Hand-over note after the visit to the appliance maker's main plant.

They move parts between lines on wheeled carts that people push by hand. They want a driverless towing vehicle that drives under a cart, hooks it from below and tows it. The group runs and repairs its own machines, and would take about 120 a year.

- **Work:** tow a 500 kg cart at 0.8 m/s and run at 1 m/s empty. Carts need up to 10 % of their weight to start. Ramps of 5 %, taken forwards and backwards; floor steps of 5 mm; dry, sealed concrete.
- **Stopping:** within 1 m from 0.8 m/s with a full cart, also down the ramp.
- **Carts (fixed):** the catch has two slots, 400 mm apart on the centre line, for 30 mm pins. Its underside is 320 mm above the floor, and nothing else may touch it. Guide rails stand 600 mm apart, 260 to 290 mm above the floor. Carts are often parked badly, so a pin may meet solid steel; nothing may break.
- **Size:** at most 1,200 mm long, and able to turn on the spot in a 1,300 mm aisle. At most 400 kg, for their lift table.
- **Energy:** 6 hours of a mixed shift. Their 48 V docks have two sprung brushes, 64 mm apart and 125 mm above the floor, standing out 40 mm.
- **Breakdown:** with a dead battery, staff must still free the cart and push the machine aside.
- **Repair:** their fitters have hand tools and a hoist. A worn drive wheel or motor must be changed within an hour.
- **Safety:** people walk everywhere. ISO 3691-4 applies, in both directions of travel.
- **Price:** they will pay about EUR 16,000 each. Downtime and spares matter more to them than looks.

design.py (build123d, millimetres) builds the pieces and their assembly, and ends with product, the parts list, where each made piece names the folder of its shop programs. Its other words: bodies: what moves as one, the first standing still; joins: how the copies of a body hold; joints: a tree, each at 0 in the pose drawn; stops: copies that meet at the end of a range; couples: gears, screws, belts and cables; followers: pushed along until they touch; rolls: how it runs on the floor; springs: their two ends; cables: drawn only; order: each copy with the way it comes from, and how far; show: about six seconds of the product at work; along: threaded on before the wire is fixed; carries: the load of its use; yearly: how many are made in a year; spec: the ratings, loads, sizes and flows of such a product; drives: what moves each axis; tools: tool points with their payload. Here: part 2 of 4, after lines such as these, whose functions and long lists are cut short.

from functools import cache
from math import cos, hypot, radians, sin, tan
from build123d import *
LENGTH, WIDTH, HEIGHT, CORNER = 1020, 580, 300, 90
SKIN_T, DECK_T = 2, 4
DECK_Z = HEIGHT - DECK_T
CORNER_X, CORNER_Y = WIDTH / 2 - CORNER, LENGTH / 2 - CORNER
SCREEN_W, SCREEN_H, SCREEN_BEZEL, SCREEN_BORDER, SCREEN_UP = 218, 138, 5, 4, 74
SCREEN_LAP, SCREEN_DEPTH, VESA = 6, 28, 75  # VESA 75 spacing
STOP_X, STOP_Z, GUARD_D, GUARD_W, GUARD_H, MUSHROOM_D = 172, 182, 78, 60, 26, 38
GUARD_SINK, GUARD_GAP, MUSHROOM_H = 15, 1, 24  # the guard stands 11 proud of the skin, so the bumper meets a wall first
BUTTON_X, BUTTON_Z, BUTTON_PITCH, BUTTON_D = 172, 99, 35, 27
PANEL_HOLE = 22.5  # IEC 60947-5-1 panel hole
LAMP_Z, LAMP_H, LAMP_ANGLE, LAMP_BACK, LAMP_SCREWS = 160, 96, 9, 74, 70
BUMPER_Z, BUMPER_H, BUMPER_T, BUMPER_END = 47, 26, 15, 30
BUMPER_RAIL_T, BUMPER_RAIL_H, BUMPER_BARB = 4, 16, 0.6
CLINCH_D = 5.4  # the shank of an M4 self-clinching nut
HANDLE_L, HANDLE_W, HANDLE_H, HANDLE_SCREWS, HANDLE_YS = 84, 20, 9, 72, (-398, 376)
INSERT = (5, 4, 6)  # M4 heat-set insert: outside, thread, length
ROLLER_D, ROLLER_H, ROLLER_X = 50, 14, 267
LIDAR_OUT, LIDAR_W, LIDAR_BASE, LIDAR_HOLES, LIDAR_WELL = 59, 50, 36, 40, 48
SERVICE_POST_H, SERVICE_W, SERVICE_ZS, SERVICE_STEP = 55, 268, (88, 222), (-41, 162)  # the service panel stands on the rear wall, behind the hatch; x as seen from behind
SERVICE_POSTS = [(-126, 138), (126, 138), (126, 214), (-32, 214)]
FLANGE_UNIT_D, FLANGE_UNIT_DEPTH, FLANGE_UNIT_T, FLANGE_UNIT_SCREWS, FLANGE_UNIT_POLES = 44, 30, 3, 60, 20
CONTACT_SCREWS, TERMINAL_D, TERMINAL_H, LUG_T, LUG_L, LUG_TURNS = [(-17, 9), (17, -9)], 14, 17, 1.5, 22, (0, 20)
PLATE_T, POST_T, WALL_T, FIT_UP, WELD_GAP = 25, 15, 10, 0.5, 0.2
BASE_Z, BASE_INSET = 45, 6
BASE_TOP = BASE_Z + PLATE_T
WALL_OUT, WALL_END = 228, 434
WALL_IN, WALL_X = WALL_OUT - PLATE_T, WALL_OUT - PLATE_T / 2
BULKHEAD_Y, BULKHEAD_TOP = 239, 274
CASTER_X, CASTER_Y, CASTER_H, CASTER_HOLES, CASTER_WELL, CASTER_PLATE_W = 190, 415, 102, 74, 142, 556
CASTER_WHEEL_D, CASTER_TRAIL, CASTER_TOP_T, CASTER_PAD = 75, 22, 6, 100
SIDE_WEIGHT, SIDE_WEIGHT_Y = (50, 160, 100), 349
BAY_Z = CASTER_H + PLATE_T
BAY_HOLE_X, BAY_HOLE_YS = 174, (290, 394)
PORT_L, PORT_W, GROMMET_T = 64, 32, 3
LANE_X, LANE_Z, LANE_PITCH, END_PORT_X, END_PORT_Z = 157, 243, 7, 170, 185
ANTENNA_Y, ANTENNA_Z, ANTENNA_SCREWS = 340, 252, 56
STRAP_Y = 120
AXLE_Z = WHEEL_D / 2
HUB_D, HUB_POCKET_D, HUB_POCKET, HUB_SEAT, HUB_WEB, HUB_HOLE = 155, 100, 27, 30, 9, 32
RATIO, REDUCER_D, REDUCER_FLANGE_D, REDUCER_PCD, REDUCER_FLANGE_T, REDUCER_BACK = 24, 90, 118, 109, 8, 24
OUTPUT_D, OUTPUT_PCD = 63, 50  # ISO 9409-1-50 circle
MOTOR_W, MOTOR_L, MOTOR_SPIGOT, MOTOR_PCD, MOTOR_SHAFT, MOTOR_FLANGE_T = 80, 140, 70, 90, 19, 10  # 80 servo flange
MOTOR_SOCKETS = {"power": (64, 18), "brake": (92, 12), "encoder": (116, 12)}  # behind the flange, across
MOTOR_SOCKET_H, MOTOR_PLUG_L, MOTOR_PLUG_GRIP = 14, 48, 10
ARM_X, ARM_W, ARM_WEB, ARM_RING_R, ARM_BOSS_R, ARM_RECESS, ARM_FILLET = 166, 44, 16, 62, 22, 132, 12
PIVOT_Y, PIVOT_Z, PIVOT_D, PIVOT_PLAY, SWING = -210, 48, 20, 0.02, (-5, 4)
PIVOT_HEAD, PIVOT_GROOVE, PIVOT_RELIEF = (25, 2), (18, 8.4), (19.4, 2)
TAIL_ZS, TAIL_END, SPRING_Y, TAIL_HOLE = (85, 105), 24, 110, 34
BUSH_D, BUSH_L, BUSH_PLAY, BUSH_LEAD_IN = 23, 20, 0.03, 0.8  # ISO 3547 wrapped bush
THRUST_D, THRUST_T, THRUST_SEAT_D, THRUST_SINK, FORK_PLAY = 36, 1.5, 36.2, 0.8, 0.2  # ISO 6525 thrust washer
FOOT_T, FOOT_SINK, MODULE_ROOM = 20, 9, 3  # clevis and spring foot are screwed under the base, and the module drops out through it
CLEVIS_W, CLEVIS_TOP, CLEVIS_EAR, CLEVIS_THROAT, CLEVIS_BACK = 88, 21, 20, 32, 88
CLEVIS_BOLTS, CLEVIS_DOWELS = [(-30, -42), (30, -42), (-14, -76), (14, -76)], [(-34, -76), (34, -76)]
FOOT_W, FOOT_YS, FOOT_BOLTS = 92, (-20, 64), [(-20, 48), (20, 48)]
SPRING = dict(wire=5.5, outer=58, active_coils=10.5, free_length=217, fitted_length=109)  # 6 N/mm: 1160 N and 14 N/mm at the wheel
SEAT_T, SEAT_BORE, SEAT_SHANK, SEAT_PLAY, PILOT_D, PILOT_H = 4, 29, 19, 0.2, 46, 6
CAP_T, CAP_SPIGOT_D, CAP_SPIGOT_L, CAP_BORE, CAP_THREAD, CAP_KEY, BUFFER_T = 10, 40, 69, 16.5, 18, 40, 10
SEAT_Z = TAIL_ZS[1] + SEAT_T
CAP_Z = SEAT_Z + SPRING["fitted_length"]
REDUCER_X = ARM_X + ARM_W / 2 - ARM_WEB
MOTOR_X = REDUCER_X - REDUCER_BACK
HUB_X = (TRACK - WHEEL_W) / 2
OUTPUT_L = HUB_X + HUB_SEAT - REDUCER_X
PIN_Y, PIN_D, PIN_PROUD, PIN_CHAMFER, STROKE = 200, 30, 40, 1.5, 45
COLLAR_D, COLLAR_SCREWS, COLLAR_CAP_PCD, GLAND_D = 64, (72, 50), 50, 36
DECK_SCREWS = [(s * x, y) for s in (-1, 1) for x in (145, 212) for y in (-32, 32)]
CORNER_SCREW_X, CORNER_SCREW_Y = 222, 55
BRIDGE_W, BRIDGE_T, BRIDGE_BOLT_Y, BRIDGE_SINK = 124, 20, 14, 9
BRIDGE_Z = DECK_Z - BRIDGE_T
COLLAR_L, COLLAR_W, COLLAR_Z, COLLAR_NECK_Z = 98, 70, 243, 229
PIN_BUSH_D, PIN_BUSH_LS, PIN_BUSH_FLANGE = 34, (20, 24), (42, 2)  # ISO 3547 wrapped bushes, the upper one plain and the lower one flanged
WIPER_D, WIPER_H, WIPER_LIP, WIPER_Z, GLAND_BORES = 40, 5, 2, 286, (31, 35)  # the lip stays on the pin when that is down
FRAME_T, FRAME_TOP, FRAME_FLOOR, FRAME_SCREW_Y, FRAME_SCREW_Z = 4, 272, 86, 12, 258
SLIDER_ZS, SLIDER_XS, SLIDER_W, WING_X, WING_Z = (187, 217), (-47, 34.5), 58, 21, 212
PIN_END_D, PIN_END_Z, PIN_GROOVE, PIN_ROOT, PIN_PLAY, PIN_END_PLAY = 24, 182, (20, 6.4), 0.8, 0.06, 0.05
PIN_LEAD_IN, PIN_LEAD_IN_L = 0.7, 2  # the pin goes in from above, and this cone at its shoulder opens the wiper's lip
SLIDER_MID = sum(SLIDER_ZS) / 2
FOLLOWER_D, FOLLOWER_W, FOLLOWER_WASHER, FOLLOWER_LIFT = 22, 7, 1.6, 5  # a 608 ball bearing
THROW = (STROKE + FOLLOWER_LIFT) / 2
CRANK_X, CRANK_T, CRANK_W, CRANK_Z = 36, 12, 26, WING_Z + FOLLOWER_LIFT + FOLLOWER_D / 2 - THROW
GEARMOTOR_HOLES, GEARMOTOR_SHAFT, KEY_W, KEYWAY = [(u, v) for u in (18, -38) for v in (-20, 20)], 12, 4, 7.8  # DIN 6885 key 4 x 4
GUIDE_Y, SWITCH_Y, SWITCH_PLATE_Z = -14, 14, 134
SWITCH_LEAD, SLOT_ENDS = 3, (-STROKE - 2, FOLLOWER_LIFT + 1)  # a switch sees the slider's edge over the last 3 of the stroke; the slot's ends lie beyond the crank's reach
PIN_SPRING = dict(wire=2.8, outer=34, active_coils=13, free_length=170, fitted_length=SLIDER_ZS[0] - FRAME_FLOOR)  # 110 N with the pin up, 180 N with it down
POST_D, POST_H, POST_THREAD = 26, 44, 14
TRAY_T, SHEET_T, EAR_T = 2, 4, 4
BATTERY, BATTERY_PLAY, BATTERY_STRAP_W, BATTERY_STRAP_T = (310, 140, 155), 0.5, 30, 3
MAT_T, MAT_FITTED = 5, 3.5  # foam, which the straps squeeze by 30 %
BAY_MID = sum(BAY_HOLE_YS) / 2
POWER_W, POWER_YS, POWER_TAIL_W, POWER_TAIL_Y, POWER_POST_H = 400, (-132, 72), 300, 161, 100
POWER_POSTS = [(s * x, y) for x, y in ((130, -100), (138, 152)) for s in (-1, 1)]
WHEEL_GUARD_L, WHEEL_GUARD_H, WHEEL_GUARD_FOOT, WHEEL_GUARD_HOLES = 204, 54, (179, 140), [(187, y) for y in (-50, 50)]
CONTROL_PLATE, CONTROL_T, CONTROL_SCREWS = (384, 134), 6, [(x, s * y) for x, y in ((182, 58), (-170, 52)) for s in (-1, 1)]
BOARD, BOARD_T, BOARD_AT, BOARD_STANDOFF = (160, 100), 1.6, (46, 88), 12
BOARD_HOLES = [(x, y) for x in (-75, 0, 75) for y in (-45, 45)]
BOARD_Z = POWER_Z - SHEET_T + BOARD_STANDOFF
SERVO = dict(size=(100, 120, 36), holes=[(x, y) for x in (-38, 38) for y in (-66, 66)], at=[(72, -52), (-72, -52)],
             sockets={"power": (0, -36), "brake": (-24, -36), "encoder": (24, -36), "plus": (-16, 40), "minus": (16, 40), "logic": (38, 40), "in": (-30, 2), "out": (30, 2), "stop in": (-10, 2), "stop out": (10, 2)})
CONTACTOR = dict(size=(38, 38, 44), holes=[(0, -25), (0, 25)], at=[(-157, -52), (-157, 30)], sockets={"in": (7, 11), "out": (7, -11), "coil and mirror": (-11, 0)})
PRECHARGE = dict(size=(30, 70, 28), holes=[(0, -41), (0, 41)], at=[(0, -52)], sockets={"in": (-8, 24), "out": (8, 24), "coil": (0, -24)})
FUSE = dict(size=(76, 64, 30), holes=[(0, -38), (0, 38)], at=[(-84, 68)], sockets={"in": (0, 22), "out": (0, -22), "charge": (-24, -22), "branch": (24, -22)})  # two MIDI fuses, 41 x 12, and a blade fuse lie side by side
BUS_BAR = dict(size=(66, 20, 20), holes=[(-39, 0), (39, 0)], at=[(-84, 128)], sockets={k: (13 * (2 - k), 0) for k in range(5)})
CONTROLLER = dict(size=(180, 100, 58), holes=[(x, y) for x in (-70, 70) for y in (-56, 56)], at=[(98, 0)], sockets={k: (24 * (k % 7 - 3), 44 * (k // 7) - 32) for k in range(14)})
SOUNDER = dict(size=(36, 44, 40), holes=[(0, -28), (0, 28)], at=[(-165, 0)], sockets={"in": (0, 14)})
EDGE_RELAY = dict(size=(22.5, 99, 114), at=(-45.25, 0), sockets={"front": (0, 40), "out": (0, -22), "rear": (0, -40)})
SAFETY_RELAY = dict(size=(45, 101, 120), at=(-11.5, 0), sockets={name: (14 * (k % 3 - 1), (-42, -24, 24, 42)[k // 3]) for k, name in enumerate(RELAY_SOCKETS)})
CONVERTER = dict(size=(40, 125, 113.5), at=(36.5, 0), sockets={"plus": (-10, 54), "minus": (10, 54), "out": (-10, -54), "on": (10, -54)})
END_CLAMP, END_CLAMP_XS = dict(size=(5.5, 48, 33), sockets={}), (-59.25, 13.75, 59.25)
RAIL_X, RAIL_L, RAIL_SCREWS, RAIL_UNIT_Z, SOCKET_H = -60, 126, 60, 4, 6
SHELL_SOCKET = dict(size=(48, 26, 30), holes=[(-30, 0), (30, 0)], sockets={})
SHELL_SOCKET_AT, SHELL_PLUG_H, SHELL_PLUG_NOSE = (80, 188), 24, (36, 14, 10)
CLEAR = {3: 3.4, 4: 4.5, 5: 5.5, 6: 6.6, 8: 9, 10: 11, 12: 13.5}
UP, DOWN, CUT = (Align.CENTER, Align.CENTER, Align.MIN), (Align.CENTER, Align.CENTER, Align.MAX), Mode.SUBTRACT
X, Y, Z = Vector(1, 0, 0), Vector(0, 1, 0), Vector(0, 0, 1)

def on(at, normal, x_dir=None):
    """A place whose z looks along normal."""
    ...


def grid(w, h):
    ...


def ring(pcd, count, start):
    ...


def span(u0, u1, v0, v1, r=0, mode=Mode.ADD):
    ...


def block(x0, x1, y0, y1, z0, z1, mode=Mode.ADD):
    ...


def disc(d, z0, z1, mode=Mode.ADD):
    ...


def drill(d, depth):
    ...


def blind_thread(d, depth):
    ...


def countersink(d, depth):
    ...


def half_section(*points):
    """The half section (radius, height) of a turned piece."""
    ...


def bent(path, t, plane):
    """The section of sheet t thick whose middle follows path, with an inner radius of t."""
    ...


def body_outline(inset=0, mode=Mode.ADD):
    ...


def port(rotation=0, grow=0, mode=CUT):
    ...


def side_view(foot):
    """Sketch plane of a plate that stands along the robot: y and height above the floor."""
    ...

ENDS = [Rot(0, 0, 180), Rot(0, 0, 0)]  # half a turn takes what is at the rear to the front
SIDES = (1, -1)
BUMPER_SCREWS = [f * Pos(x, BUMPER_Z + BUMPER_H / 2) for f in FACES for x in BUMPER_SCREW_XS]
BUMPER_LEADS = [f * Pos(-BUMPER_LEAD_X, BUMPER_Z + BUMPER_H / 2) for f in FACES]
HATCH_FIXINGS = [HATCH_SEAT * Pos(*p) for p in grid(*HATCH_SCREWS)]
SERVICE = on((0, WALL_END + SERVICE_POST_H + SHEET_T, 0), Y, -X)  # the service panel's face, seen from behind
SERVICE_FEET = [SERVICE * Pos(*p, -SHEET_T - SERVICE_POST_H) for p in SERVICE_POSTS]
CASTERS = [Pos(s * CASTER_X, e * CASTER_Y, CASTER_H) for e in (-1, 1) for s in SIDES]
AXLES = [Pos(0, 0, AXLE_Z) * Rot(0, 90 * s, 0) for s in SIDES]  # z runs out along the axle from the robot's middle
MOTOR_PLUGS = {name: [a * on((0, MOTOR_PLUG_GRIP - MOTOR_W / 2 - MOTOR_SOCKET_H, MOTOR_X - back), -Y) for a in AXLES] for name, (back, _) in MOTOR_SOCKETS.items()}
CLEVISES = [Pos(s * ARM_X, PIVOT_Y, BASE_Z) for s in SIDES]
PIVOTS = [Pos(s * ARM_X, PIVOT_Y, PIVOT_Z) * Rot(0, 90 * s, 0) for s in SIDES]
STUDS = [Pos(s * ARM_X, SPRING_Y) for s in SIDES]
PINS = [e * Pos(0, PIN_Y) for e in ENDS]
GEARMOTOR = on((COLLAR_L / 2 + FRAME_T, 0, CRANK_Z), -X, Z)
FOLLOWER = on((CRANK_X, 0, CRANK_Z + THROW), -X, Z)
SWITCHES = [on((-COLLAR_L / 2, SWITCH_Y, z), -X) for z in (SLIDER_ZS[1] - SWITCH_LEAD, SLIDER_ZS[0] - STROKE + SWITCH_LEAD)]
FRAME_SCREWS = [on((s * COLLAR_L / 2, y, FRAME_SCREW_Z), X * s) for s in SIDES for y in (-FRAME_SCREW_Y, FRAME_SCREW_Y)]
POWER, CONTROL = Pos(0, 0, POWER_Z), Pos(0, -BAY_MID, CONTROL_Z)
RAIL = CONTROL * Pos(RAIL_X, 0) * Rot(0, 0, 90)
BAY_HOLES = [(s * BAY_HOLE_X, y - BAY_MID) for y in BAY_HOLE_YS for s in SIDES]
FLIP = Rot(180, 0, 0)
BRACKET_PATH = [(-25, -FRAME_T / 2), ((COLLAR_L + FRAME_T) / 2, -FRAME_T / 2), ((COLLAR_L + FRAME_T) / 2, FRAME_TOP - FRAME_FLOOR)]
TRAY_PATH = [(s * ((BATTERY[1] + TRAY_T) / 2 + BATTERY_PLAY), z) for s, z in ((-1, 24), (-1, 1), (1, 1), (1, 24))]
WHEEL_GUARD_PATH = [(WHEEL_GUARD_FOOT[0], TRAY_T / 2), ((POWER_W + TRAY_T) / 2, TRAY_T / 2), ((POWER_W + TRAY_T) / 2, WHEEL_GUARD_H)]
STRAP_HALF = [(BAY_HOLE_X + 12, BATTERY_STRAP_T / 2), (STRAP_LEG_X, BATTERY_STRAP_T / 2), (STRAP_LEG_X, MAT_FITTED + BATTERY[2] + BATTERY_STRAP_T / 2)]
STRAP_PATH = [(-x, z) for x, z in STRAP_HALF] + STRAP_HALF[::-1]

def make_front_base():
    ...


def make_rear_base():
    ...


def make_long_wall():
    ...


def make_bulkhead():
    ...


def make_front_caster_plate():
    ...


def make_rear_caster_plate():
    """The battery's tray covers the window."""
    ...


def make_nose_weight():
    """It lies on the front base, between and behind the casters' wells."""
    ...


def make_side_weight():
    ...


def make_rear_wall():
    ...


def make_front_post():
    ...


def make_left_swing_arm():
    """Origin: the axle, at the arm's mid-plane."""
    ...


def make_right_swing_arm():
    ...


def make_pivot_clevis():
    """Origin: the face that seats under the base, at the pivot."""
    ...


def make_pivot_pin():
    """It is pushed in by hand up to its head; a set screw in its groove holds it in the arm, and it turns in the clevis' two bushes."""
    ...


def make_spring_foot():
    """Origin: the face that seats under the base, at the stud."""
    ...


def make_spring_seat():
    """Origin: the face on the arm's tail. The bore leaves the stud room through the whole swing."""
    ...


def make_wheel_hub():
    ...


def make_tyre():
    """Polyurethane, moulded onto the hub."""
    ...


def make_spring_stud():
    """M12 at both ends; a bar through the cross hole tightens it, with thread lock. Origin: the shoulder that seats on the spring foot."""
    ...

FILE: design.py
def make_spring_cap():
    """It is started under a bench press, and screwed down with a pin spanner to set the wheel's load; its spigot ends the upward travel."""
    with BuildPart() as cap:
        disc(SPRING["outer"], 0, CAP_T)
        disc(PILOT_D, -PILOT_H, 0)
        disc(CAP_SPIGOT_D, -CAP_SPIGOT_L, 0)
        ends = cap.edges().filter_by(GeomType.CIRCLE).sort_by(Axis.Z)
        chamfer([ends[0], ends[-1]], 1)
        disc(CAP_BORE, -CAP_SPIGOT_L, CAP_T - CAP_THREAD, CUT)
        disc(12, -CAP_SPIGOT_L, CAP_T, CUT)
        with Locations(*[(s * CAP_KEY / 2, 0, CAP_T) for s in SIDES]):
            drill(5, 6)
    return cap.part


def tube(outer, bore, length):
    with BuildPart() as piece:
        disc(outer, 0, length)
        disc(bore, 0, length, CUT)
    return piece.part


def make_buffer():
    return tube(CAP_SPIGOT_D, CAP_BORE, BUFFER_T)


def make_suspension_spring():
    return tube(SPRING["outer"], SPRING["outer"] - 2 * SPRING["wire"], SPRING["fitted_length"])


# ---- Pin units
def make_pin_bridge():
    with BuildPart() as bridge:
        with BuildSketch():
            RectangleRounded(2 * WALL_OUT, BRIDGE_W, 2)
        extrude(amount=-BRIDGE_T)
        drill(COLLAR_D, BRIDGE_T)
        with GridLocations(*COLLAR_SCREWS, 2, 2):
            drill(CLEAR[6], BRIDGE_T)
        with GridLocations(2 * WALL_X, 2 * BRIDGE_BOLT_Y, 2, 2):
            drill(CLEAR[8], BRIDGE_T)
            drill(14, BRIDGE_SINK)
        with Locations(*DECK_SCREWS, *grid(2 * CORNER_SCREW_X, 2 * CORNER_SCREW_Y)):
            blind_thread(4, 10)
    return bridge.part


def make_pin_collar():
    """Origin: the shoulder under the bridge."""
    with BuildPart() as collar:
        with BuildSketch():
            RectangleRounded(COLLAR_L, COLLAR_W, 4)
        extrude(amount=COLLAR_Z - BRIDGE_Z)
        disc(COLLAR_D - 0.1, 0, BRIDGE_T)
        chamfer(collar.edges().sort_by(Axis.Z)[-1], 0.5)
        disc(PIN_BUSH_FLANGE[0], COLLAR_NECK_Z - BRIDGE_Z, 0)
        disc(PIN_BUSH_D, COLLAR_NECK_Z - BRIDGE_Z, BRIDGE_T, CUT)
        disc(WIPER_D, WIPER_Z - BRIDGE_Z, BRIDGE_T, CUT)
        mouths = collar.edges().filter_by(lambda e: e.is_closed and e.radius < WIPER_D / 2 + 0.1).sort_by(Axis.Z)
        chamfer([mouths[-1], *mouths.filter_by(lambda e: e.radius < PIN_BUSH_D / 2 + 0.1)], BUSH_LEAD_IN)
        with Locations(*[(x, y, BRIDGE_T) for x, y in ring(COLLAR_CAP_PCD, 4, 45)]):
            blind_thread(3, 7)
        with GridLocations(*COLLAR_SCREWS, 2, 2):
            blind_thread(6, 12)
        with Locations(*[Pos(0, 0, -BRIDGE_Z) * p for p in FRAME_SCREWS]):
            blind_thread(6, 14)
    return collar.part


def make_collar_cap():
    """The bright wear ring round the pin, flush with the deck."""
    with BuildPart() as cap:
        disc(COLLAR_D, -DECK_T, 0)
        drill(GLAND_D + 0.6, DECK_T)
        with Locations(*ring(COLLAR_CAP_PCD, 4, 45)):
            countersink(3, DECK_T)
    return cap.part


GLAND_Z = WIPER_Z + WIPER_H


def make_wiper_gland():
    """The yellow ring round the pin: the cap presses it onto the wiper. Origin: its face on the wiper."""
    (bore, room), seat, nose, shoulder, top = [d / 2 for d in GLAND_BORES], (WIPER_D - 0.1) / 2, GLAND_D / 2, DECK_Z - GLAND_Z, HEIGHT - GLAND_Z
    with BuildPart() as gland:
        revolve(half_section((room, 0), (seat, 0), (seat, shoulder), (nose, shoulder), (nose, top - 0.5), (nose - 0.5, top), (bore + 0.5, top), (bore, top - 0.5), (bore, WIPER_LIP + 1), (room, WIPER_LIP + 1)), Axis.Z)
    return gland.part


def make_pin_buffer():
    return tube(PIN_BUSH_FLANGE[0], PIN_D + 1, BUFFER_T)


PIN_TOP, PIN_FOOT, PIN_GROOVE_Z = HEIGHT + PIN_PROUD - SLIDER_ZS[1], PIN_END_Z - SLIDER_ZS[1], SLIDER_MID - SLIDER_ZS[1]


def make_towing_pin():
    """Origin: the shoulder on the slider."""
    r, e, g, w = (PIN_D - PIN_PLAY) / 2, (PIN_END_D - PIN_END_PLAY) / 2, PIN_GROOVE[0] / 2, PIN_GROOVE[1] / 2
    with BuildPart() as pin:
        revolve(half_section((0, PIN_FOOT), (e - 1, PIN_FOOT), (e, PIN_FOOT + 1), (e, PIN_GROOVE_Z - w), (g, PIN_GROOVE_Z - w), (g, PIN_GROOVE_Z + w), (e, PIN_GROOVE_Z + w), (e, 0),
                             (r - PIN_LEAD_IN, 0), (r, PIN_LEAD_IN_L), (r, PIN_TOP - PIN_CHAMFER), (r - PIN_CHAMFER, PIN_TOP), (0, PIN_TOP)), Axis.Z)
        fillet(pin.edges().filter_by(GeomType.CIRCLE).filter_by_position(Axis.Z, -0.1, 0.1).sort_by(SortBy.RADIUS)[0], PIN_ROOT)
    return pin.part


def make_pin_slider():
    half = SLIDER_MID - SLIDER_ZS[0]
    with BuildPart() as slider:
        with BuildSketch():
            span(*SLIDER_XS, -SLIDER_W / 2, SLIDER_W / 2, 4)
        extrude(amount=half, both=True)
        block(WING_X, SLIDER_W, -SLIDER_W, SLIDER_W, WING_Z - SLIDER_MID, half, CUT)
        disc(PIN_END_D, -half, half, CUT)
        chamfer(slider.edges().filter_by(lambda e: e.is_closed).sort_by(Axis.Z)[-1], PIN_ROOT)
        with Locations(on((0, -SLIDER_W / 2, 0), -Y)):  # the set screw faces the middle bay, so the pin is changed in place
            drill(6, SLIDER_W / 2)
        with Locations(on((SLIDER_XS[0], GUIDE_Y, 0), -X)):
            blind_thread(6, 13)
    return slider.part


def make_motor_bracket():
    with BuildPart() as bracket:
        extrude(bent(BRACKET_PATH, FRAME_T, Plane.XZ), COLLAR_W / 2, both=True)
        drill(CLEAR[6], FRAME_T)
        with Locations(*[Pos(FRAME_T, 0, -FRAME_FLOOR) * p for p in FRAME_SCREWS[:2]]):
            drill(CLEAR[6], FRAME_T)
        with Locations(Pos(-FRAME_T, 0, -FRAME_FLOOR) * GEARMOTOR):
            drill(GEARMOTOR_SHAFT + 6, FRAME_T)
            with Locations(*GEARMOTOR_HOLES):
                countersink(4, FRAME_T)
    return bracket.part


def make_switch_plate():
    with BuildPart() as plate:
        with BuildSketch(side_view(FRAME_SCREW_Z)):
            span(-COLLAR_W / 2, COLLAR_W / 2, SWITCH_PLATE_Z, FRAME_TOP, 4)
            with Locations(*[(s * FRAME_SCREW_Y, FRAME_SCREW_Z) for s in SIDES]):
                Circle(CLEAR[6] / 2, mode=CUT)
            with Locations((GUIDE_Y, SLIDER_MID + sum(SLOT_ENDS) / 2)):
                SlotOverall(SLOT_ENDS[1] - SLOT_ENDS[0] + 8, 8.6, rotation=90, mode=CUT)
            with Locations(*[(SWITCH_Y, p.position.Z) for p in SWITCHES]):
                Circle(4, mode=CUT)  # M8 x 1
        extrude(amount=-FRAME_T)
    return plate.part


def make_crank():
    with BuildPart() as crank:
        with BuildSketch():
            span(-CRANK_W / 2, THROW + FOLLOWER_D / 2, -CRANK_W / 2, CRANK_W / 2, 10)
        extrude(amount=-CRANK_T)
        drill(GEARMOTOR_SHAFT, CRANK_T)
        block(0, KEYWAY, -KEY_W / 2, KEY_W / 2, -CRANK_T, 0, CUT)
        with Locations((THROW, 0)):
            drill(8, CRANK_T)
        with Locations(on((0, CRANK_W / 2, -CRANK_T / 2), Y)):
            drill(4, CRANK_W / 2)
    return crank.part


def make_spring_post():
    with BuildPart() as post:
        disc(POST_D, 0, POST_H)
        chamfer(post.edges().filter_by(GeomType.CIRCLE).sort_by(Axis.Z)[-1], 2)
        with Locations(FLIP):
            blind_thread(6, POST_THREAD)
    return post.part


def make_pin_spring():
    return tube(PIN_SPRING["outer"], PIN_SPRING["outer"] - 2 * PIN_SPRING["wire"], PIN_SPRING["fitted_length"])


# ---- Plates and holders of the electrics
def unit_holes(*units):
    return [(ax + x, ay + y) for u in units for ax, ay in u["at"] for x, y in u["holes"]]


POWER_HOLES = unit_holes(SERVO, CONTACTOR, PRECHARGE, FUSE, BUS_BAR)
CONTROL_HOLES = unit_holes(CONTROLLER, SOUNDER)
RAIL_HOLES = [(RAIL_X, s * RAIL_SCREWS / 2) for s in SIDES]
GUARD_HOLES = [(s * x, y) for s in SIDES for x, y in WHEEL_GUARD_HOLES]
STANDOFFS = [(BOARD_AT[0] + x, BOARD_AT[1] + y) for x, y in BOARD_HOLES]


def make_power_plate():
    """It spans from wall to wall above the swing arms, and shields the electrics from the floor."""
    with BuildPart() as plate:
        with BuildSketch():
            span(-POWER_W / 2, POWER_W / 2, *POWER_YS, 6)
            span(-POWER_TAIL_W / 2, POWER_TAIL_W / 2, 0, POWER_TAIL_Y, 6)
            with Locations(*STUDS):
                Circle(SPRING["outer"] / 2 + 2 * MODULE_ROOM, mode=CUT)
        extrude(amount=-SHEET_T)
        for places, d in ((POWER_POSTS, CLEAR[6]), (POWER_HOLES + GUARD_HOLES, 4), (STANDOFFS, 4.2)):
            with Locations(*places):
                drill(d, SHEET_T)
    return plate.part


def make_wheel_guard():
    """It stands on the power plate and shuts the wall's arch between the tyre and the electrics. Origin: the plate's middle."""
    with BuildPart() as guard:
        extrude(bent(WHEEL_GUARD_PATH, TRAY_T, Plane.XZ), WHEEL_GUARD_L / 2, both=True)
        for s in SIDES:
            block(0, WIDTH, s * WHEEL_GUARD_FOOT[1] / 2, s * WHEEL_GUARD_L, 0, 3 * TRAY_T, CUT)
        with Locations(*[(x, y, TRAY_T) for x, y in WHEEL_GUARD_HOLES]):
            drill(CLEAR[4], TRAY_T)
    return guard.part


def make_control_plate():
    with BuildPart() as plate:
        with BuildSketch():
            RectangleRounded(*CONTROL_PLATE, 6)
        extrude(amount=-CONTROL_T)
        for places, d in ((CONTROL_SCREWS, CLEAR[6]), (CONTROL_HOLES + RAIL_HOLES, 4)):
            with Locations(*places):
                drill(d, CONTROL_T)
    return plate.part


def make_battery_tray():
    with BuildPart() as tray:
        extrude(bent(TRAY_PATH, TRAY_T, Plane.YZ), STRAP_HALF[0][0], both=True)
        with Locations(*[(x, y, TRAY_T) for x, y in BAY_HOLES]):
            drill(CLEAR[6], TRAY_T)
    return tray.part


def make_battery_mat():
    with BuildPart() as mat:
        with BuildSketch():
            RectangleRounded(BATTERY[0] - 6, BATTERY[1] - 6, 6)
        extrude(amount=MAT_T)
    return mat.part


def make_battery_strap():
    with BuildPart() as strap:
        extrude(bent(STRAP_PATH, BATTERY_STRAP_T, Plane.XZ), BATTERY_STRAP_W / 2, both=True)
        with Locations(*[(s * BAY_HOLE_X, 0, BATTERY_STRAP_T) for s in SIDES]):
            drill(CLEAR[6], BATTERY_STRAP_T)
    return strap.part


def make_io_board():
    with BuildPart() as board:
        with BuildSketch():
            RectangleRounded(*BOARD, 3)
            with Locations(*BOARD_HOLES):
                Circle(1.6, mode=CUT)
        extrude(amount=BOARD_T)
    return board.part


# ---- Bought units
MOTOR_SCREWS = ring(MOTOR_PCD, 4, 45)
ROTOR = [(MOTOR_SHAFT, -14, 3), (46, -74, -14), (15, -94, -74), (56, -100, -94), (12, -124, -100), (36, -127, -124)]  # bearing, magnets, bearing, brake disc, tail, encoder disc


def make_motor_stator():
    with BuildPart() as motor:
        with BuildSketch():
            RectangleRounded(MOTOR_W, MOTOR_W, 5)
        extrude(amount=-MOTOR_L)
        with BuildSketch(Plane.XY.offset(-MOTOR_FLANGE_T)):
            with GridLocations(MOTOR_W, MOTOR_W, 2, 2):
                RectangleRounded(31, 31, 6)
        extrude(amount=-MOTOR_L, mode=CUT)
        disc(MOTOR_SPIGOT - 0.03, 0, 3)
        for k, (d, z0, z1) in enumerate(ROTOR):
            disc(d + (1 if k % 2 else 0.1), z0 - 0.2, z1 + 0.2, CUT)
        with Locations(*MOTOR_SCREWS):
            drill(CLEAR[6], MOTOR_FLANGE_T)
        for back, d in MOTOR_SOCKETS.values():
            with Locations(on((0, -MOTOR_W / 2, -back), -Y)):
                disc(d, 0, MOTOR_SOCKET_H)
    return motor.part


def make_motor_rotor():
    with BuildPart() as rotor:
        for d, z0, z1 in ROTOR:
            disc(d, z0, z1)
        disc(MOTOR_SHAFT, 0, 35)
        block(0, 12, -3, 3, 8, 35)  # DIN 6885 key
    return rotor.part


def make_reducer_case():
    with BuildPart() as case:
        disc(REDUCER_D - 0.03, 0, OUTPUT_L - 8)
        chamfer(case.edges().sort_by(Axis.Z)[-1], 1)
        disc(REDUCER_FLANGE_D, -REDUCER_FLANGE_T, 0)
        with BuildSketch():
            RectangleRounded(MOTOR_W, MOTOR_W, 5)
        extrude(amount=-REDUCER_BACK)
        for d, z0, z1 in ((MOTOR_SPIGOT, -REDUCER_BACK, 4 - REDUCER_BACK), (36.1, -REDUCER_BACK, -4), (44, -4, 22), (76.1, 22, 49), (OUTPUT_D + 0.1, 49, OUTPUT_L)):
            disc(d, z0, z1, CUT)
        with Locations(*ring(REDUCER_PCD, 8, 22.5)):
            drill(CLEAR[5], REDUCER_FLANGE_T)
        with Locations(*MOTOR_SCREWS):
            disc(6, -REDUCER_BACK, 13 - REDUCER_BACK, CUT)
    return case.part


def make_reducer_input():
    with BuildPart() as hub:
        disc(36, 6 - REDUCER_BACK, 0)
        disc(43, -3.8, 21.8)
        disc(MOTOR_SHAFT, -REDUCER_BACK, 13, CUT)
        block(0, 12.3, -3, 3, -REDUCER_BACK, 13, CUT)
    return hub.part


def make_reducer_output():
    with BuildPart() as carrier:
        disc(76, 22.2, 48.8)
        disc(OUTPUT_D - 0.03, 30, OUTPUT_L)
        chamfer(carrier.edges().sort_by(Axis.Z)[-1], 0.5)
        with Locations(*[(x, y, OUTPUT_L) for x, y in ring(OUTPUT_PCD, 8, 0)]):
            drill(6, 13)
    return carrier.part


CASTER_AXLE = Pos(0, CASTER_TRAIL, CASTER_WHEEL_D / 2 - CASTER_H) * Rot(0, 90, 0)


def make_caster_top():
    with BuildPart() as top:
        with BuildSketch():
            RectangleRounded(CASTER_HOLES + 18, CASTER_HOLES + 18, 8)
        extrude(amount=-CASTER_TOP_T)
        disc(72, -17, 0)
        disc(40.1, -17, -10, CUT)
        disc(56.2, -11, -4, CUT)
        with GridLocations(CASTER_HOLES, CASTER_HOLES, 2, 2):
            drill(CLEAR[8], CASTER_TOP_T)
    return top.part


def make_caster_fork():
    low = CASTER_WHEEL_D / 2 - CASTER_H
    with BuildPart() as fork:
        disc(56, -10.9, -4.05)
        disc(40, -18, -10)
        disc(72, -25, -17.5)
        with BuildSketch(Plane.YZ):
            Polygon((-30, -24), (CASTER_TRAIL - 14, low - 6), (CASTER_TRAIL + 15, low), (34, -24), align=None)
            with Locations((CASTER_TRAIL, low)):
                Circle(16)
                Circle(7.55, mode=CUT)
        extrude(amount=7.8, both=True)
    return fork.part


def make_caster_wheel():
    with BuildPart() as wheels:
        for s in SIDES:
            disc(CASTER_WHEEL_D, 8 * s, 29 * s)
        fillet(wheels.edges().filter_by(GeomType.CIRCLE), 3)
        disc(15, -8, 8)
    return wheels.part


def make_roller_stud():
    with BuildPart() as stud:
        for d, z0, z1 in ((8, 0, 11), (18, -1.9, 0), (12, -ROLLER_H, 0), (18, -ROLLER_H - 2, 0.9 - ROLLER_H)):
            disc(d, z0, z1)
        with BuildSketch(Plane.XY.offset(-ROLLER_H - 2)):
            RegularPolygon(2.5, 6, major_radius=False)
        extrude(amount=4, mode=CUT)
    return stud.part

def make_guide_roller():
    with BuildPart() as roller:
        disc(ROLLER_D, -ROLLER_H - 2, -2)
        fillet(roller.edges().filter_by(GeomType.CIRCLE), 2)
        disc(12.1, -ROLLER_H - 2, 0, CUT)
        disc(19, -ROLLER_H - 2, 1 - ROLLER_H, CUT)
    return roller.part


GEARMOTOR_LEAD = (-116, 0, -58)


def make_pin_gearmotor():
    with BuildPart() as motor:
        with BuildSketch():
            span(-53, 29, -29, 29, 6)
        extrude(amount=-52)
        with Locations(on((-53, 0, -27), -X)):
            disc(50, 0, 72)
        with Locations(GEARMOTOR_LEAD):
            disc(9, 0, 10)
        disc(GEARMOTOR_SHAFT + 0.05, -46, 0, CUT)
        disc(40.4, -34.2, -19.8, CUT)
        with Locations(*GEARMOTOR_HOLES):
            drill(4, 10)
    return motor.part


def make_gearmotor_shaft():
    tip = FRAME_T + COLLAR_L / 2 - CRANK_X
    with BuildPart() as shaft:
        disc(GEARMOTOR_SHAFT - 0.02, -45, tip)
        disc(40, -34, -20)
        block(0, KEYWAY - 0.3, -KEY_W / 2, KEY_W / 2, tip - CRANK_T, tip)
    return shaft.part


def wrapped_bush(bore, outer, length, flange=None):
    """A PTFE-lined bush as it sits in an H7 bore; origin: the end that is pressed on, or under the flange."""
    with BuildPart() as bush:
        disc(outer + 0.04, 0, length)
        chamfer(bush.edges().sort_by(Axis.Z)[-1], 0.5)
        if flange:
            disc(flange[0], -flange[1], 0)
        disc(bore + BUSH_PLAY, -length, length, CUT)
    return bush.part


def make_motor_plug(d):
    with BuildPart() as plug:
        disc(d + 4, 0, MOTOR_PLUG_L)
        chamfer(plug.edges().sort_by(Axis.Z)[-1], 2)
        disc(d, 0, MOTOR_PLUG_GRIP, CUT)
    return plug.part


def make_wiper():
    r, heel, top = PIN_D / 2, GLAND_BORES[1] / 2 - 0.5, WIPER_H + WIPER_LIP
    with BuildPart() as wiper:
        revolve(half_section((r + 1, 0), (WIPER_D / 2, 0), (WIPER_D / 2, WIPER_H), (heel, WIPER_H), (r + 0.6, top), (r - 0.25, top), (r + 1, WIPER_H - 1)), Axis.Z)
    return wiper.part


def make_follower_ring():
    """The outer ring of a 608, with its shields set back from the faces."""
    with BuildPart() as race:
        add(tube(FOLLOWER_D, 13.2, FOLLOWER_W))
        for z in (0, FOLLOWER_W):
            disc(19, z - 0.3, z + 0.3, CUT)
    return race.part


def make_pin_switch():
    with BuildPart() as switch:
        disc(8, 0, 26)
        disc(6, 26, 30)
    return switch.part


LIDAR_LEADS = [(-LIDAR_W / 2, 8, -12), (-LIDAR_W / 2, 15, -19)]


def make_lidar():
    """It hangs by its base; x is the middle of its fan."""
    with BuildPart() as lidar:
        with BuildSketch():
            RectangleRounded(LIDAR_W, LIDAR_W, 5)
        extrude(amount=-LIDAR_BASE)
        with GridLocations(LIDAR_HOLES, LIDAR_HOLES, 2, 2):
            drill(3, 7)
    return lidar.part


def make_lidar_window():
    with BuildPart() as window:
        revolve(half_section((0, 0), (23, 0), (21.5, -26), (20, -32), (17, -34), (0, -34)), Axis.Z)
    return window.part


SCREEN_LEAD = (0, SCREEN_H / 2 - SCREEN_LAP, -17)


def make_touch_screen():
    with BuildPart() as screen:
        with BuildSketch():
            RectangleRounded(SCREEN_W, SCREEN_H, 2)
        extrude(amount=SCREEN_BEZEL)
        with BuildSketch(Plane.XY.offset(SCREEN_BEZEL)):
            Rectangle(SCREEN_W - 2 * SCREEN_BORDER, SCREEN_H - 2 * SCREEN_BORDER)
        extrude(amount=-0.5, mode=CUT)
        with BuildSketch():
            RectangleRounded(SCREEN_W - 2 * SCREEN_LAP, SCREEN_H - 2 * SCREEN_LAP, 2)
        extrude(amount=-SCREEN_DEPTH)
        with GridLocations(VESA, 0, 2, 1):
            disc(4, -SCREEN_DEPTH, 8 - SCREEN_DEPTH, CUT)
    return screen.part


BUTTON_DEPTH, GUARD_FLOOR = 36, 2


def make_stop_guard():
    with BuildPart() as guard:
        disc(GUARD_D, 0, GUARD_H)
        fillet(guard.edges().sort_by(Axis.Z)[-1], 3)
        disc(GUARD_D - 20, GUARD_FLOOR, GUARD_H, CUT)
        Box(GUARD_W, GUARD_D, GUARD_H, align=UP, mode=Mode.INTERSECT)
        block(-GUARD_D, GUARD_D, -19, 19, GUARD_FLOOR, GUARD_H, CUT)
        disc(PANEL_HOLE, 0, GUARD_FLOOR, CUT)
    return guard.part


def make_stop_button():
    with BuildPart() as button:
        disc(MUSHROOM_D, 14, MUSHROOM_H)
        fillet(button.edges().sort_by(Axis.Z)[-1], 3)
        disc(30, GUARD_FLOOR, 14)
        disc(22, -16, GUARD_FLOOR)
        disc(19, -BUTTON_DEPTH, 0)
    return button.part


def make_push_button():
    with BuildPart() as button:
        disc(BUTTON_D, 0, 4)
        fillet(button.edges().sort_by(Axis.Z)[-1], 1.5)
        disc(22, -16, 0)
        disc(19, -BUTTON_DEPTH, 0)
    return button.part


def make_release_switch():
    with BuildPart() as switch:
        add(make_push_button())
        block(-1, 1, -5, 5, -8, 4, CUT)  # for the key
    return switch.part


def make_rescue_socket():
    with BuildPart() as inlet:
        add(make_push_button())
        disc(PANEL_HOLE, 0, 9)  # cap
    return inlet.part


def flange_unit():
    """What isolator and charging socket share: a flange with two screw holes, a round body, and two studs on its back."""
    with BuildPart() as unit:
        with BuildSketch():
            SlotOverall(FLANGE_UNIT_SCREWS + 16, FLANGE_UNIT_D + 6)
            with GridLocations(FLANGE_UNIT_SCREWS, 0, 2, 1):
                Circle(CLEAR[4] / 2, mode=CUT)
        extrude(amount=FLANGE_UNIT_T)
        disc(FLANGE_UNIT_D, -FLANGE_UNIT_DEPTH, 0)
        with GridLocations(0, FLANGE_UNIT_POLES, 1, 2):
            disc(10, -FLANGE_UNIT_DEPTH - 8, 0)
    return unit.part


def make_isolator():
    with BuildPart() as isolator:
        add(flange_unit())
        block(-5, 5, -20, 20, 0, FLANGE_UNIT_T + 6)  # knob
    return isolator.part


def make_charging_socket():
    with BuildPart() as inlet:
        add(flange_unit())
        disc(FLANGE_UNIT_D - 2, 0, FLANGE_UNIT_T + 6)  # cap
    return inlet.part


def make_cable_lug():
    with BuildPart() as lug:
        disc(12, 0, LUG_T)
        block(0, 10, -3.5, 3.5, 0, LUG_T)
        with Locations(on((9, 0, 4), X)):
            disc(8, 0, LUG_L - 9)
        disc(6.4, 0, LUG_T, CUT)
    return lug.part


def make_shell_socket():
    (w, l, depth), h = SHELL_PLUG_NOSE, SHELL_SOCKET["size"][2]
    with BuildPart() as case:
        add(plate_unit(SHELL_SOCKET))
        block(-w / 2 - 0.1, w / 2 + 0.1, -l / 2 - 0.1, l / 2 + 0.1, h - depth - 1, h, CUT)
        block(4, 8, 0, l / 2 + 2.1, h - depth - 1, h, CUT)  # keyway
        block(-6, 6, -l / 2 - 0.7, 0, h - depth, h - 4, CUT)  # catch
    return case.part


def make_shell_plug():
    (w, l, depth), h = SHELL_PLUG_NOSE, SHELL_SOCKET["size"][2]
    with BuildPart() as plug:
        with BuildSketch(Plane.XY.offset(h)):
            RectangleRounded(*SHELL_SOCKET["size"][:2], 3)
        extrude(amount=SHELL_PLUG_H)
        block(-w / 2, w / 2, -l / 2, l / 2, h - depth, h)
        block(4.1, 7.9, 0, l / 2 + 2, h - depth, h)  # key
        block(-5, 5, -l / 2 - 0.6, 0, h - 6, h - 4.1)  # latch
    return plug.part


def make_ring_nut():
    return tube(29, 22, 7)


def make_corner_lamp():
    with BuildPart() as lamp:
        Box(13, LAMP_H - 1, CORNER - LAMP_BACK - 3, align=UP)
        with GridLocations(0, LAMP_SCREWS, 1, 2):
            disc(4, 0, 8, CUT)
    return lamp.part


def bumper_band(thick):
    """The outline of a band round the two corners of the rear end."""
    reach = 2 * CORNER
    ends = [(s * (CORNER_X + reach * cos(radians(BUMPER_END))), CORNER_Y + reach * sin(radians(BUMPER_END))) for s in SIDES]
    Polygon((-CORNER_X, CORNER_Y), (CORNER_X, CORNER_Y), ends[0], (ends[0][0], LENGTH), (ends[1][0], LENGTH), ends[1], align=None)
    body_outline(-thick, Mode.INTERSECT)
    body_outline(0, CUT)


def rail_section():
    """The bumper's rail without its holes: a neck on the skin, and a wider head that the rubber grips."""
    with BuildPart() as rail:
        with BuildSketch(Plane.XY.offset(BUMPER_H / 2)):
            bumper_band(BUMPER_RAIL_T)
        extrude(amount=BUMPER_RAIL_H / 2 + BUMPER_BARB, both=True)
        for s in SIDES:
            with BuildSketch(Plane.XY.offset((BUMPER_H + s * BUMPER_RAIL_H) / 2)):
                body_outline(-BUMPER_RAIL_T / 2)
            extrude(amount=s * BUMPER_BARB, mode=CUT)
    return rail.part


def make_bumper_rail():
    """Screwed on from outside; origin: the robot's middle."""
    outside = lambda places: [Pos(0, 0, -BUMPER_Z) * p * Pos(0, 0, BUMPER_RAIL_T) for p in places if p.position.Y > 0]
    with BuildPart() as rail:
        add(rail_section())
        with Locations(*outside(BUMPER_SCREWS)):
            countersink(4, BUMPER_RAIL_T)
        with Locations(*outside(BUMPER_LEADS)):
            drill(10, BUMPER_RAIL_T)
    return rail.part


def make_bumper():
    """A contact edge that clips over its rail and hides the screws; origin: the robot's middle."""
    with BuildPart() as bumper:
        with BuildSketch():
            body_outline(-BUMPER_T)
        extrude(amount=BUMPER_H)
        fillet(bumper.edges().filter_by(Axis.Z, reverse=True), 5)
        with BuildSketch():
            bumper_band(2 * BUMPER_T)
        extrude(amount=BUMPER_H, mode=Mode.INTERSECT)
        add(rail_section(), mode=CUT)
    return bumper.part


BATTERY_LEADS = {"plus": (-BATTERY[0] / 2 - 22, 34, 52), "minus": (-BATTERY[0] / 2 - 11, 18, 52), "data": (BATTERY[0] / 2 + 11, 18, 52),
                 "socket plus": (-BATTERY[0] / 2 - 22, 34, 31), "socket minus": (-BATTERY[0] / 2 - 12, 34, 31)}


def make_battery():
    length, width, height = BATTERY
    with BuildPart() as battery:
        Box(length, width, height, align=UP)
        fillet(battery.edges().filter_by(Axis.Y), 3)
        block(-length / 2 - 28, 0, 18, 34, 44, 60)  # keyed power plug
        block(-length / 2 - 28, 0, 18, 34, 23, 39)  # keyed plug of the charge port
        block(0, length / 2 + 17, 18, 34, 44, 60)  # RS-485 plug
        for s in SIDES:
            block(s * 70, s * 130, -15, 15, height - 22, height, CUT)  # grips
    return battery.part


def plate_unit(unit):
    w, l, h = unit["size"]
    xs, ys = zip(*unit["holes"])
    with BuildPart() as case:
        with BuildSketch():
            RectangleRounded(w, l, 3)
        extrude(amount=h)
        with BuildSketch():
            RectangleRounded(max(2 * max(xs) + 10, 14), max(2 * max(ys) + 10, 14), 3)
            with Locations(*unit["holes"]):
                Circle(CLEAR[4] / 2, mode=CUT)
        extrude(amount=EAR_T)
        for x, y in unit["sockets"].values():
            block(x - 5, x + 5, y - 5, y + 5, h, h + SOCKET_H)
    return case.part


def rail_unit(unit):
    """It clips onto a TS35 rail; origin: the plate under the rail."""
    w, l, h = unit["size"]
    with BuildPart() as case:
        block(-w / 2, w / 2, -l / 2, l / 2, RAIL_UNIT_Z, RAIL_UNIT_Z + h)
        block(-w, w, -17.5, 17.5, 6.5, 7.5, CUT)
        block(-w, w, -16.8, 16.8, 0, 7, CUT)
        for x, y in unit["sockets"].values():
            block(x - 5, x + 5, y - 5, y + 5, h, RAIL_UNIT_Z + h + SOCKET_H)
    return case.part


def make_din_rail():  # EN 60715 TS35 x 7.5
    with BuildPart() as rail:
        block(-RAIL_L / 2, RAIL_L / 2, -13.5, 13.5, 0, 7.5)
        block(-RAIL_L / 2, RAIL_L / 2, -17.5, 17.5, 6.5, 7.5)
        block(-RAIL_L, RAIL_L, -12.5, 12.5, 1, 8, CUT)
        with GridLocations(RAIL_SCREWS, 0, 2, 1):
            disc(CLEAR[4], 0, 1, CUT)
    return rail.part


def make_antenna():
    with BuildPart() as antenna:
        with BuildSketch():
            SlotOverall(ANTENNA_SCREWS + 16, 22)
            with GridLocations(ANTENNA_SCREWS, 0, 2, 1):
                Circle(CLEAR[4] / 2, mode=CUT)
        extrude(amount=EAR_T)
    return antenna.part


def make_grommet(wall):
    with BuildPart() as grommet:
        for grow, z, amount in ((3, 0, 2), (0, 0, -wall), (1, -wall, -1.5)):  # flange, sleeve and lip
            with BuildSketch(Plane.XY.offset(z)):
                port(grow=grow, mode=Mode.ADD)
            extrude(amount=amount)
        with BuildSketch():
            port(grow=-GROMMET_T, mode=Mode.ADD)
        extrude(amount=2 * wall, both=True, mode=CUT)
    return grommet.part


def make_static_strap():
    with BuildPart() as strap:
        extrude(bent([(-12, -1), (14, -1), (30, 0.4 - BASE_Z)], 2, Plane.YZ), 12, both=True)
        drill(CLEAR[6], 2)
    return strap.part


# ---- Standard parts
def hex_socket(af, top, depth):
    return Pos(0, 0, top - depth) * Solid.extrude(Face(Wire.make_polygon(ring(af / cos(radians(30)), 6, 0))), Z * depth)


@cache
def make_cap_screw(d, length):
    head, key = {5: (8.5, 4), 6: (10, 5), 8: (13, 6)}[d]
    with BuildPart() as screw:
        disc(head, 0, d)
        disc(d, -length, 0)
        add(hex_socket(key, d, 0.55 * d), mode=CUT)
    return screw.part


@cache
def make_button_screw(d, length):
    head, high, key = {3: (5.7, 1.65, 2), 4: (7.6, 2.2, 2.5), 6: (10.5, 3.3, 4), 8: (14, 4.4, 5)}[d]
    with BuildPart() as screw:
        disc(head, 0, high)
        fillet(screw.edges().sort_by(Axis.Z)[-1], 0.8 * high)
        disc(d, -length, 0)
        add(hex_socket(key, high, 0.6 * high), mode=CUT)
    return screw.part


@cache
def make_sunk_screw(d, length):
    with BuildPart() as screw:
        revolve(half_section((0, 0), (0, -length), (d / 2, -length), (d / 2, -0.62 * d), (1.12 * d, 0)), Axis.Z)
        add(hex_socket({3: 2, 4: 2.5, 5: 3, 6: 4, 8: 5}[d], 0, 0.44 * d), mode=CUT)
    return screw.part


@cache
def make_set_screw(d, length):
    with BuildPart() as screw:
        disc(d, -length, 0)
        add(hex_socket(d / 2, 0, 0.5 * d), mode=CUT)
    return screw.part


def make_insert():
    with BuildPart() as insert:
        disc(INSERT[0], -INSERT[2], 0)
        disc(INSERT[1], -INSERT[2], 0, CUT)
    return insert.part


@cache
def make_shoulder_screw():
    with BuildPart() as screw:
        for d, z0, z1 in ((6, -11, 0), (8, 0, 10), (13, 10, 15.5)):
            disc(d, z0, z1)
        add(hex_socket(4, 15.5, 3), mode=CUT)
    return screw.part


@cache
def make_nut(d, af, high):
    with BuildPart() as nut:
        add(hex_socket(af, high, high))
        disc(d, 0, high, CUT)
    return nut.part


@cache
def make_hex_standoff(high):
    with BuildPart() as standoff:
        add(hex_socket(10, high, high))
        disc(6, -10, 0)
        disc(6, high - 11, high, CUT)
    return standoff.part


@cache
def make_dowel(d, length):
    with BuildPart() as dowel:
        disc(d, 0, length)
        chamfer(dowel.edges().filter_by(GeomType.CIRCLE), 0.8)
    return dowel.part


@cache
def make_clinch_nut():
    with BuildPart() as nut:
        disc(7.9, 0, 2)
        disc(CLINCH_D, -0.9, 0)
        disc(4, -0.9, 2, CUT)
    return nut.part


def placed(piece, places):
    return [p * piece for p in places]


def at(frames, points, z=0):
    """Each point in each frame."""
    return [f * Pos(x, y, z) for f in frames for x, y in points]


def raised(frames, z):
    return [f * Pos(0, 0, z) for f in frames]


def within(frames, *places):
    return [f * p for f in frames for p in places]


GROMMETS = within(ENDS, *[on((s * LANE_X, BULKHEAD_Y, LANE_Z), -Y) for s in SIDES])
END_GROMMETS = [on((s * END_PORT_X, WALL_END - WALL_T, END_PORT_Z), -Y, Z) for s in SIDES]
HANDLE_FEET = [Pos(s * HANDLE_SCREWS / 2, y, DECK_Z) * FLIP for y in HANDLE_YS for s in SIDES]
CLINCH_NUTS = within(raised(BUMPER_SCREWS + HATCH_FIXINGS, -SKIN_T), FLIP)
FOOT_SCREWS = [p for clevis, stud in zip(CLEVISES, raised(STUDS, BASE_Z)) for p in at([clevis], CLEVIS_BOLTS) + at([stud], FOOT_BOLTS)]

if __name__ == "__main__":
    assembly = Compound(children=[
        Location((0, 0, BASE_Z)) * make_front_base(),  # Front base-1
        Location((0, 0, BASE_Z)) * make_rear_base(),  # Rear base-1
        *placed(make_long_wall(), within(ENDS[::-1], Pos(WALL_X, 0, BASE_TOP))),  # Long wall
        *placed(make_bulkhead(), within(ENDS, Pos(0, BULKHEAD_Y + PLATE_T / 2, BASE_TOP))),  # Bulkhead
        Location((0, -BAY_MID, BAY_Z), (0, 0, 180)) * make_front_caster_plate(),  # Front caster plate-1
        Location((0, BAY_MID, BAY_Z)) * make_rear_caster_plate(),  # Rear caster plate-1
        Location((0, 0, BASE_TOP)) * make_nose_weight(),  # Nose weight-1
        *placed(make_side_weight(), [Pos(s * (WALL_OUT + SIDE_WEIGHT[0] / 2), -SIDE_WEIGHT_Y, BAY_Z) for s in SIDES]),  # Side weight
        *placed(make_front_post(), [Pos(0, POST_T / 2 - WALL_END, BAY_Z) * e for e in ENDS[::-1]]),  # Front post
        Location((0, WALL_END - WALL_T / 2, BAY_Z)) * make_rear_wall(),  # Rear wall-1
        *placed(make_grommet(PLATE_T), GROMMETS),  # Grommet
        *placed(make_grommet(WALL_T), END_GROMMETS),  # End grommet
        *placed(make_caster_top(), CASTERS),  # Caster top
        *placed(make_caster_fork(), CASTERS),  # Caster fork
        *placed(make_caster_wheel(), within(CASTERS, CASTER_AXLE)),  # Caster wheel
        *placed(make_cap_screw(8, 20), within(at(CASTERS, grid(CASTER_HOLES, CASTER_HOLES), -CASTER_TOP_T), FLIP)),  # Caster screw, thread lock
        Location((0, STRAP_Y, BASE_Z)) * make_static_strap(),  # Static strap-1
        Location((0, STRAP_Y, BASE_Z - 2), (180, 0, 0)) * make_button_screw(6, 12),  # Strap screw, thread lock-1

        Location((ARM_X, 0, AXLE_Z)) * make_left_swing_arm(),  # Left swing arm-1
        Location((-ARM_X, 0, AXLE_Z)) * make_right_swing_arm(),  # Right swing arm-1
        *placed(wrapped_bush(PIVOT_D, BUSH_D, BUSH_L), within(PIVOTS, Pos(0, 0, BUSH_LEAD_IN - CLEVIS_W / 2), Pos(0, 0, CLEVIS_W / 2 - BUSH_LEAD_IN) * FLIP)),  # Pivot bush
        *placed(tube(THRUST_D, PIVOT_D + 0.2, THRUST_T), within(PIVOTS, Pos(0, 0, THRUST_SINK - ARM_W / 2) * FLIP, Pos(0, 0, ARM_W / 2 - THRUST_SINK))),  # Thrust washer
        *placed(make_pivot_clevis(), CLEVISES),  # Pivot clevis
        *placed(make_pivot_pin(), PIVOTS),  # Pivot pin
        *placed(make_set_screw(8, 12), [Pos(s * ARM_X, PIVOT_Y, PIVOT_Z - PIVOT_GROOVE[0] / 2 - 12) * FLIP for s in SIDES]),  # Pivot set screw, thread lock
        *placed(make_dowel(8, 30), at(CLEVISES, CLEVIS_DOWELS, -12)),  # Clevis dowel
        *placed(make_cap_screw(8, 25), within(raised(FOOT_SCREWS, FOOT_SINK - FOOT_T), FLIP)),  # Module screw, thread lock
        *placed(make_reducer_case(), raised(AXLES, REDUCER_X)),  # Reducer case
        *placed(make_reducer_input(), raised(AXLES, REDUCER_X)),  # Reducer input
        *placed(make_reducer_output(), raised(AXLES, REDUCER_X)),  # Reducer output
        *placed(make_cap_screw(5, 20), within(at(AXLES, ring(REDUCER_PCD, 8, 22.5), REDUCER_X - REDUCER_FLANGE_T), FLIP)),  # Reducer screw
        *placed(make_motor_stator(), raised(AXLES, MOTOR_X)),  # Wheel motor
        *placed(make_motor_rotor(), raised(AXLES, MOTOR_X)),  # Wheel motor rotor
        *placed(make_cap_screw(6, 20), within(at(AXLES, MOTOR_SCREWS, MOTOR_X - MOTOR_FLANGE_T), FLIP)),  # Motor screw
        *placed(make_motor_plug(MOTOR_SOCKETS["power"][1]), MOTOR_PLUGS["power"]),  # Motor power plug
        *placed(make_motor_plug(MOTOR_SOCKETS["brake"][1]), MOTOR_PLUGS["brake"]),  # Motor brake plug
        *placed(make_motor_plug(MOTOR_SOCKETS["encoder"][1]), MOTOR_PLUGS["encoder"]),  # Motor encoder plug
        *placed(make_wheel_hub(), raised(AXLES, HUB_X)),  # Wheel hub
        *placed(make_tyre(), raised(AXLES, HUB_X)),  # Tyre
        *placed(make_cap_screw(6, 20), at(AXLES, ring(OUTPUT_PCD, 8, 0), HUB_X + HUB_SEAT + HUB_WEB)),  # Wheel screw, thread lock
        *placed(make_spring_foot(), raised(STUDS, BASE_Z)),  # Spring foot
        *placed(make_spring_stud(), raised(STUDS, BASE_Z)),  # Spring stud
        *placed(make_buffer(), raised(STUDS, BASE_Z) + raised(STUDS, CAP_Z - CAP_SPIGOT_L - BUFFER_T)),  # Buffer
        *placed(make_spring_seat(), raised(STUDS, TAIL_ZS[1])),  # Spring seat
        *placed(make_suspension_spring(), raised(STUDS, SEAT_Z)),  # Suspension spring
        *placed(make_spring_cap(), raised(STUDS, CAP_Z)),  # Spring cap
        *placed(make_nut(12, 18, 10.8), raised(STUDS, CAP_Z + CAP_T)),  # Lock nut

        *placed(make_pin_bridge(), raised(PINS, DECK_Z)),  # Pin bridge
        *placed(make_cap_screw(8, 25), at(PINS, grid(2 * WALL_X, 2 * BRIDGE_BOLT_Y), DECK_Z - BRIDGE_SINK)),  # Bridge screw
        *placed(make_pin_collar(), raised(PINS, BRIDGE_Z)),  # Pin collar
        *placed(make_button_screw(6, 30), at(PINS, grid(*COLLAR_SCREWS), DECK_Z)),  # Collar screw
        *placed(make_collar_cap(), raised(PINS, HEIGHT)),  # Collar cap
        *placed(make_sunk_screw(3, 10), at(PINS, ring(COLLAR_CAP_PCD, 4, 45), HEIGHT)),  # Collar cap screw
        *placed(wrapped_bush(PIN_D, PIN_BUSH_D, PIN_BUSH_LS[0]), within(raised(PINS, WIPER_Z - BUSH_LEAD_IN), FLIP)),  # Pin bush
        *placed(wrapped_bush(PIN_D, PIN_BUSH_D, PIN_BUSH_LS[1], PIN_BUSH_FLANGE), raised(PINS, COLLAR_NECK_Z)),  # Flanged pin bush
        *placed(make_wiper(), raised(PINS, WIPER_Z)),  # Pin wiper
        *placed(make_wiper_gland(), raised(PINS, GLAND_Z)),  # Wiper gland
        *placed(make_pin_buffer(), raised(PINS, SLIDER_ZS[1])),  # Pin buffer
        *placed(make_towing_pin(), raised(PINS, SLIDER_ZS[1])),  # Towing pin
        *placed(make_pin_slider(), raised(PINS, SLIDER_MID)),  # Pin slider
        *placed(make_set_screw(6, 16), within(PINS, on((0, -PIN_GROOVE[0] / 2 - 16, SLIDER_MID), -Y))),  # Pin set screw, thread lock
        *placed(make_shoulder_screw(), within(PINS, on((SLIDER_XS[0], GUIDE_Y, SLIDER_MID), -X))),  # Guide screw, thread lock
        *placed(make_motor_bracket(), raised(PINS, FRAME_FLOOR)),  # Motor bracket
        *placed(make_switch_plate(), within(PINS, Pos(-COLLAR_L / 2, 0, FRAME_SCREW_Z))),  # Switch plate
        *placed(make_cap_screw(6, 16), within(PINS, *raised(FRAME_SCREWS, FRAME_T))),  # Frame screw, thread lock
        *placed(make_pin_gearmotor(), within(PINS, GEARMOTOR)),  # Pin gearmotor
        *placed(make_gearmotor_shaft(), within(PINS, GEARMOTOR)),  # Gearmotor shaft
        *placed(make_sunk_screw(4, 12), at(within(PINS, GEARMOTOR), GEARMOTOR_HOLES, FRAME_T)),  # Gearmotor screw
        *placed(make_crank(), within(PINS, FOLLOWER * Pos(-THROW, 0))),  # Crank
        *placed(make_set_screw(4, 8), within(PINS, on((CRANK_X + CRANK_T / 2, GEARMOTOR_SHAFT / 2 + 8, CRANK_Z), Y))),  # Crank set screw, thread lock
        *placed(tube(15, 8.4, FOLLOWER_WASHER), within(PINS, FOLLOWER)),  # Follower washer
        *placed(tube(12.5, 8, FOLLOWER_W), within(PINS, FOLLOWER * Pos(0, 0, FOLLOWER_WASHER))),  # Follower inner ring
        *placed(make_follower_ring(), within(PINS, FOLLOWER * Pos(0, 0, FOLLOWER_WASHER))),  # Follower outer ring
        *placed(make_button_screw(8, 20), within(PINS, FOLLOWER * Pos(0, 0, FOLLOWER_WASHER + FOLLOWER_W))),  # Follower screw, thread lock
        *placed(make_spring_post(), raised(PINS, FRAME_FLOOR)),  # Spring post
        *placed(make_cap_screw(6, 16), within(raised(PINS, FRAME_FLOOR - FRAME_T), FLIP)),  # Post screw, thread lock
        *placed(make_pin_spring(), raised(PINS, FRAME_FLOOR)),  # Pin spring
        *placed(make_pin_switch(), within(PINS, *SWITCHES)),  # Pin switch
        *placed(make_nut(8, 13, 4), within(PINS, *raised(SWITCHES, FRAME_T))),  # Switch nut

        *placed(make_hex_standoff(POWER_POST_H), at([Pos()], POWER_POSTS, BASE_TOP)),  # Long standoff
        *placed(make_hex_standoff(SERVICE_POST_H), SERVICE_FEET),  # Short standoff
        POWER * make_power_plate(),  # Power plate-1
        CONTROL * make_control_plate(),  # Control plate-1
        *placed(make_button_screw(6, 12), at([POWER], POWER_POSTS) + at([SERVICE], SERVICE_POSTS)),  # Plate screw, thread lock
        *placed(make_cap_screw(6, 16), at([CONTROL], CONTROL_SCREWS)),  # Control plate screw, thread lock
        *placed(make_wheel_guard(), [POWER * e for e in ENDS[::-1]]),  # Wheel guard
        *placed(make_button_screw(4, 6), at([POWER], GUARD_HOLES, TRAY_T)),  # Guard screw
        *placed(plate_unit(SERVO), at([POWER], SERVO["at"])),  # Servo drive
        *placed(plate_unit(CONTACTOR), at([POWER], CONTACTOR["at"])),  # Contactor
        *placed(plate_unit(PRECHARGE), at([POWER], PRECHARGE["at"])),  # Precharge unit
        *placed(plate_unit(FUSE), at([POWER], FUSE["at"])),  # Main fuse
        *placed(plate_unit(BUS_BAR), at([POWER], BUS_BAR["at"])),  # Bus bar
        *placed(plate_unit(CONTROLLER), at([CONTROL], CONTROLLER["at"])),  # Controller

        *placed(plate_unit(SOUNDER), at([CONTROL], SOUNDER["at"])),  # Sounder
        *placed(make_button_screw(4, 8), at([POWER], POWER_HOLES, EAR_T) + at([CONTROL], CONTROL_HOLES, EAR_T)),  # Unit screw
        *placed(make_button_screw(4, 6), at([CONTROL], RAIL_HOLES, 1)),  # Rail screw
        RAIL * make_din_rail(),  # DIN rail-1
        RAIL * Pos(*EDGE_RELAY["at"]) * rail_unit(EDGE_RELAY),  # Edge relay-1
        RAIL * Pos(*SAFETY_RELAY["at"]) * rail_unit(SAFETY_RELAY),  # Safety relay-1
        RAIL * Pos(*CONVERTER["at"]) * rail_unit(CONVERTER),  # Converter-1
        *placed(rail_unit(END_CLAMP), [RAIL * Pos(x, 0) for x in END_CLAMP_XS]),  # End clamp
        *placed(tube(4.2, 3, BOARD_STANDOFF), at([POWER], STANDOFFS, -SHEET_T)),  # Board standoff
        Location((*BOARD_AT, BOARD_Z)) * make_io_board(),  # IO board-1
        *placed(make_button_screw(3, 6), at([Pos()], STANDOFFS, BOARD_Z + BOARD_T)),  # Board screw
        Location((0, BAY_MID, BAY_Z)) * make_battery_tray(),  # Battery tray-1
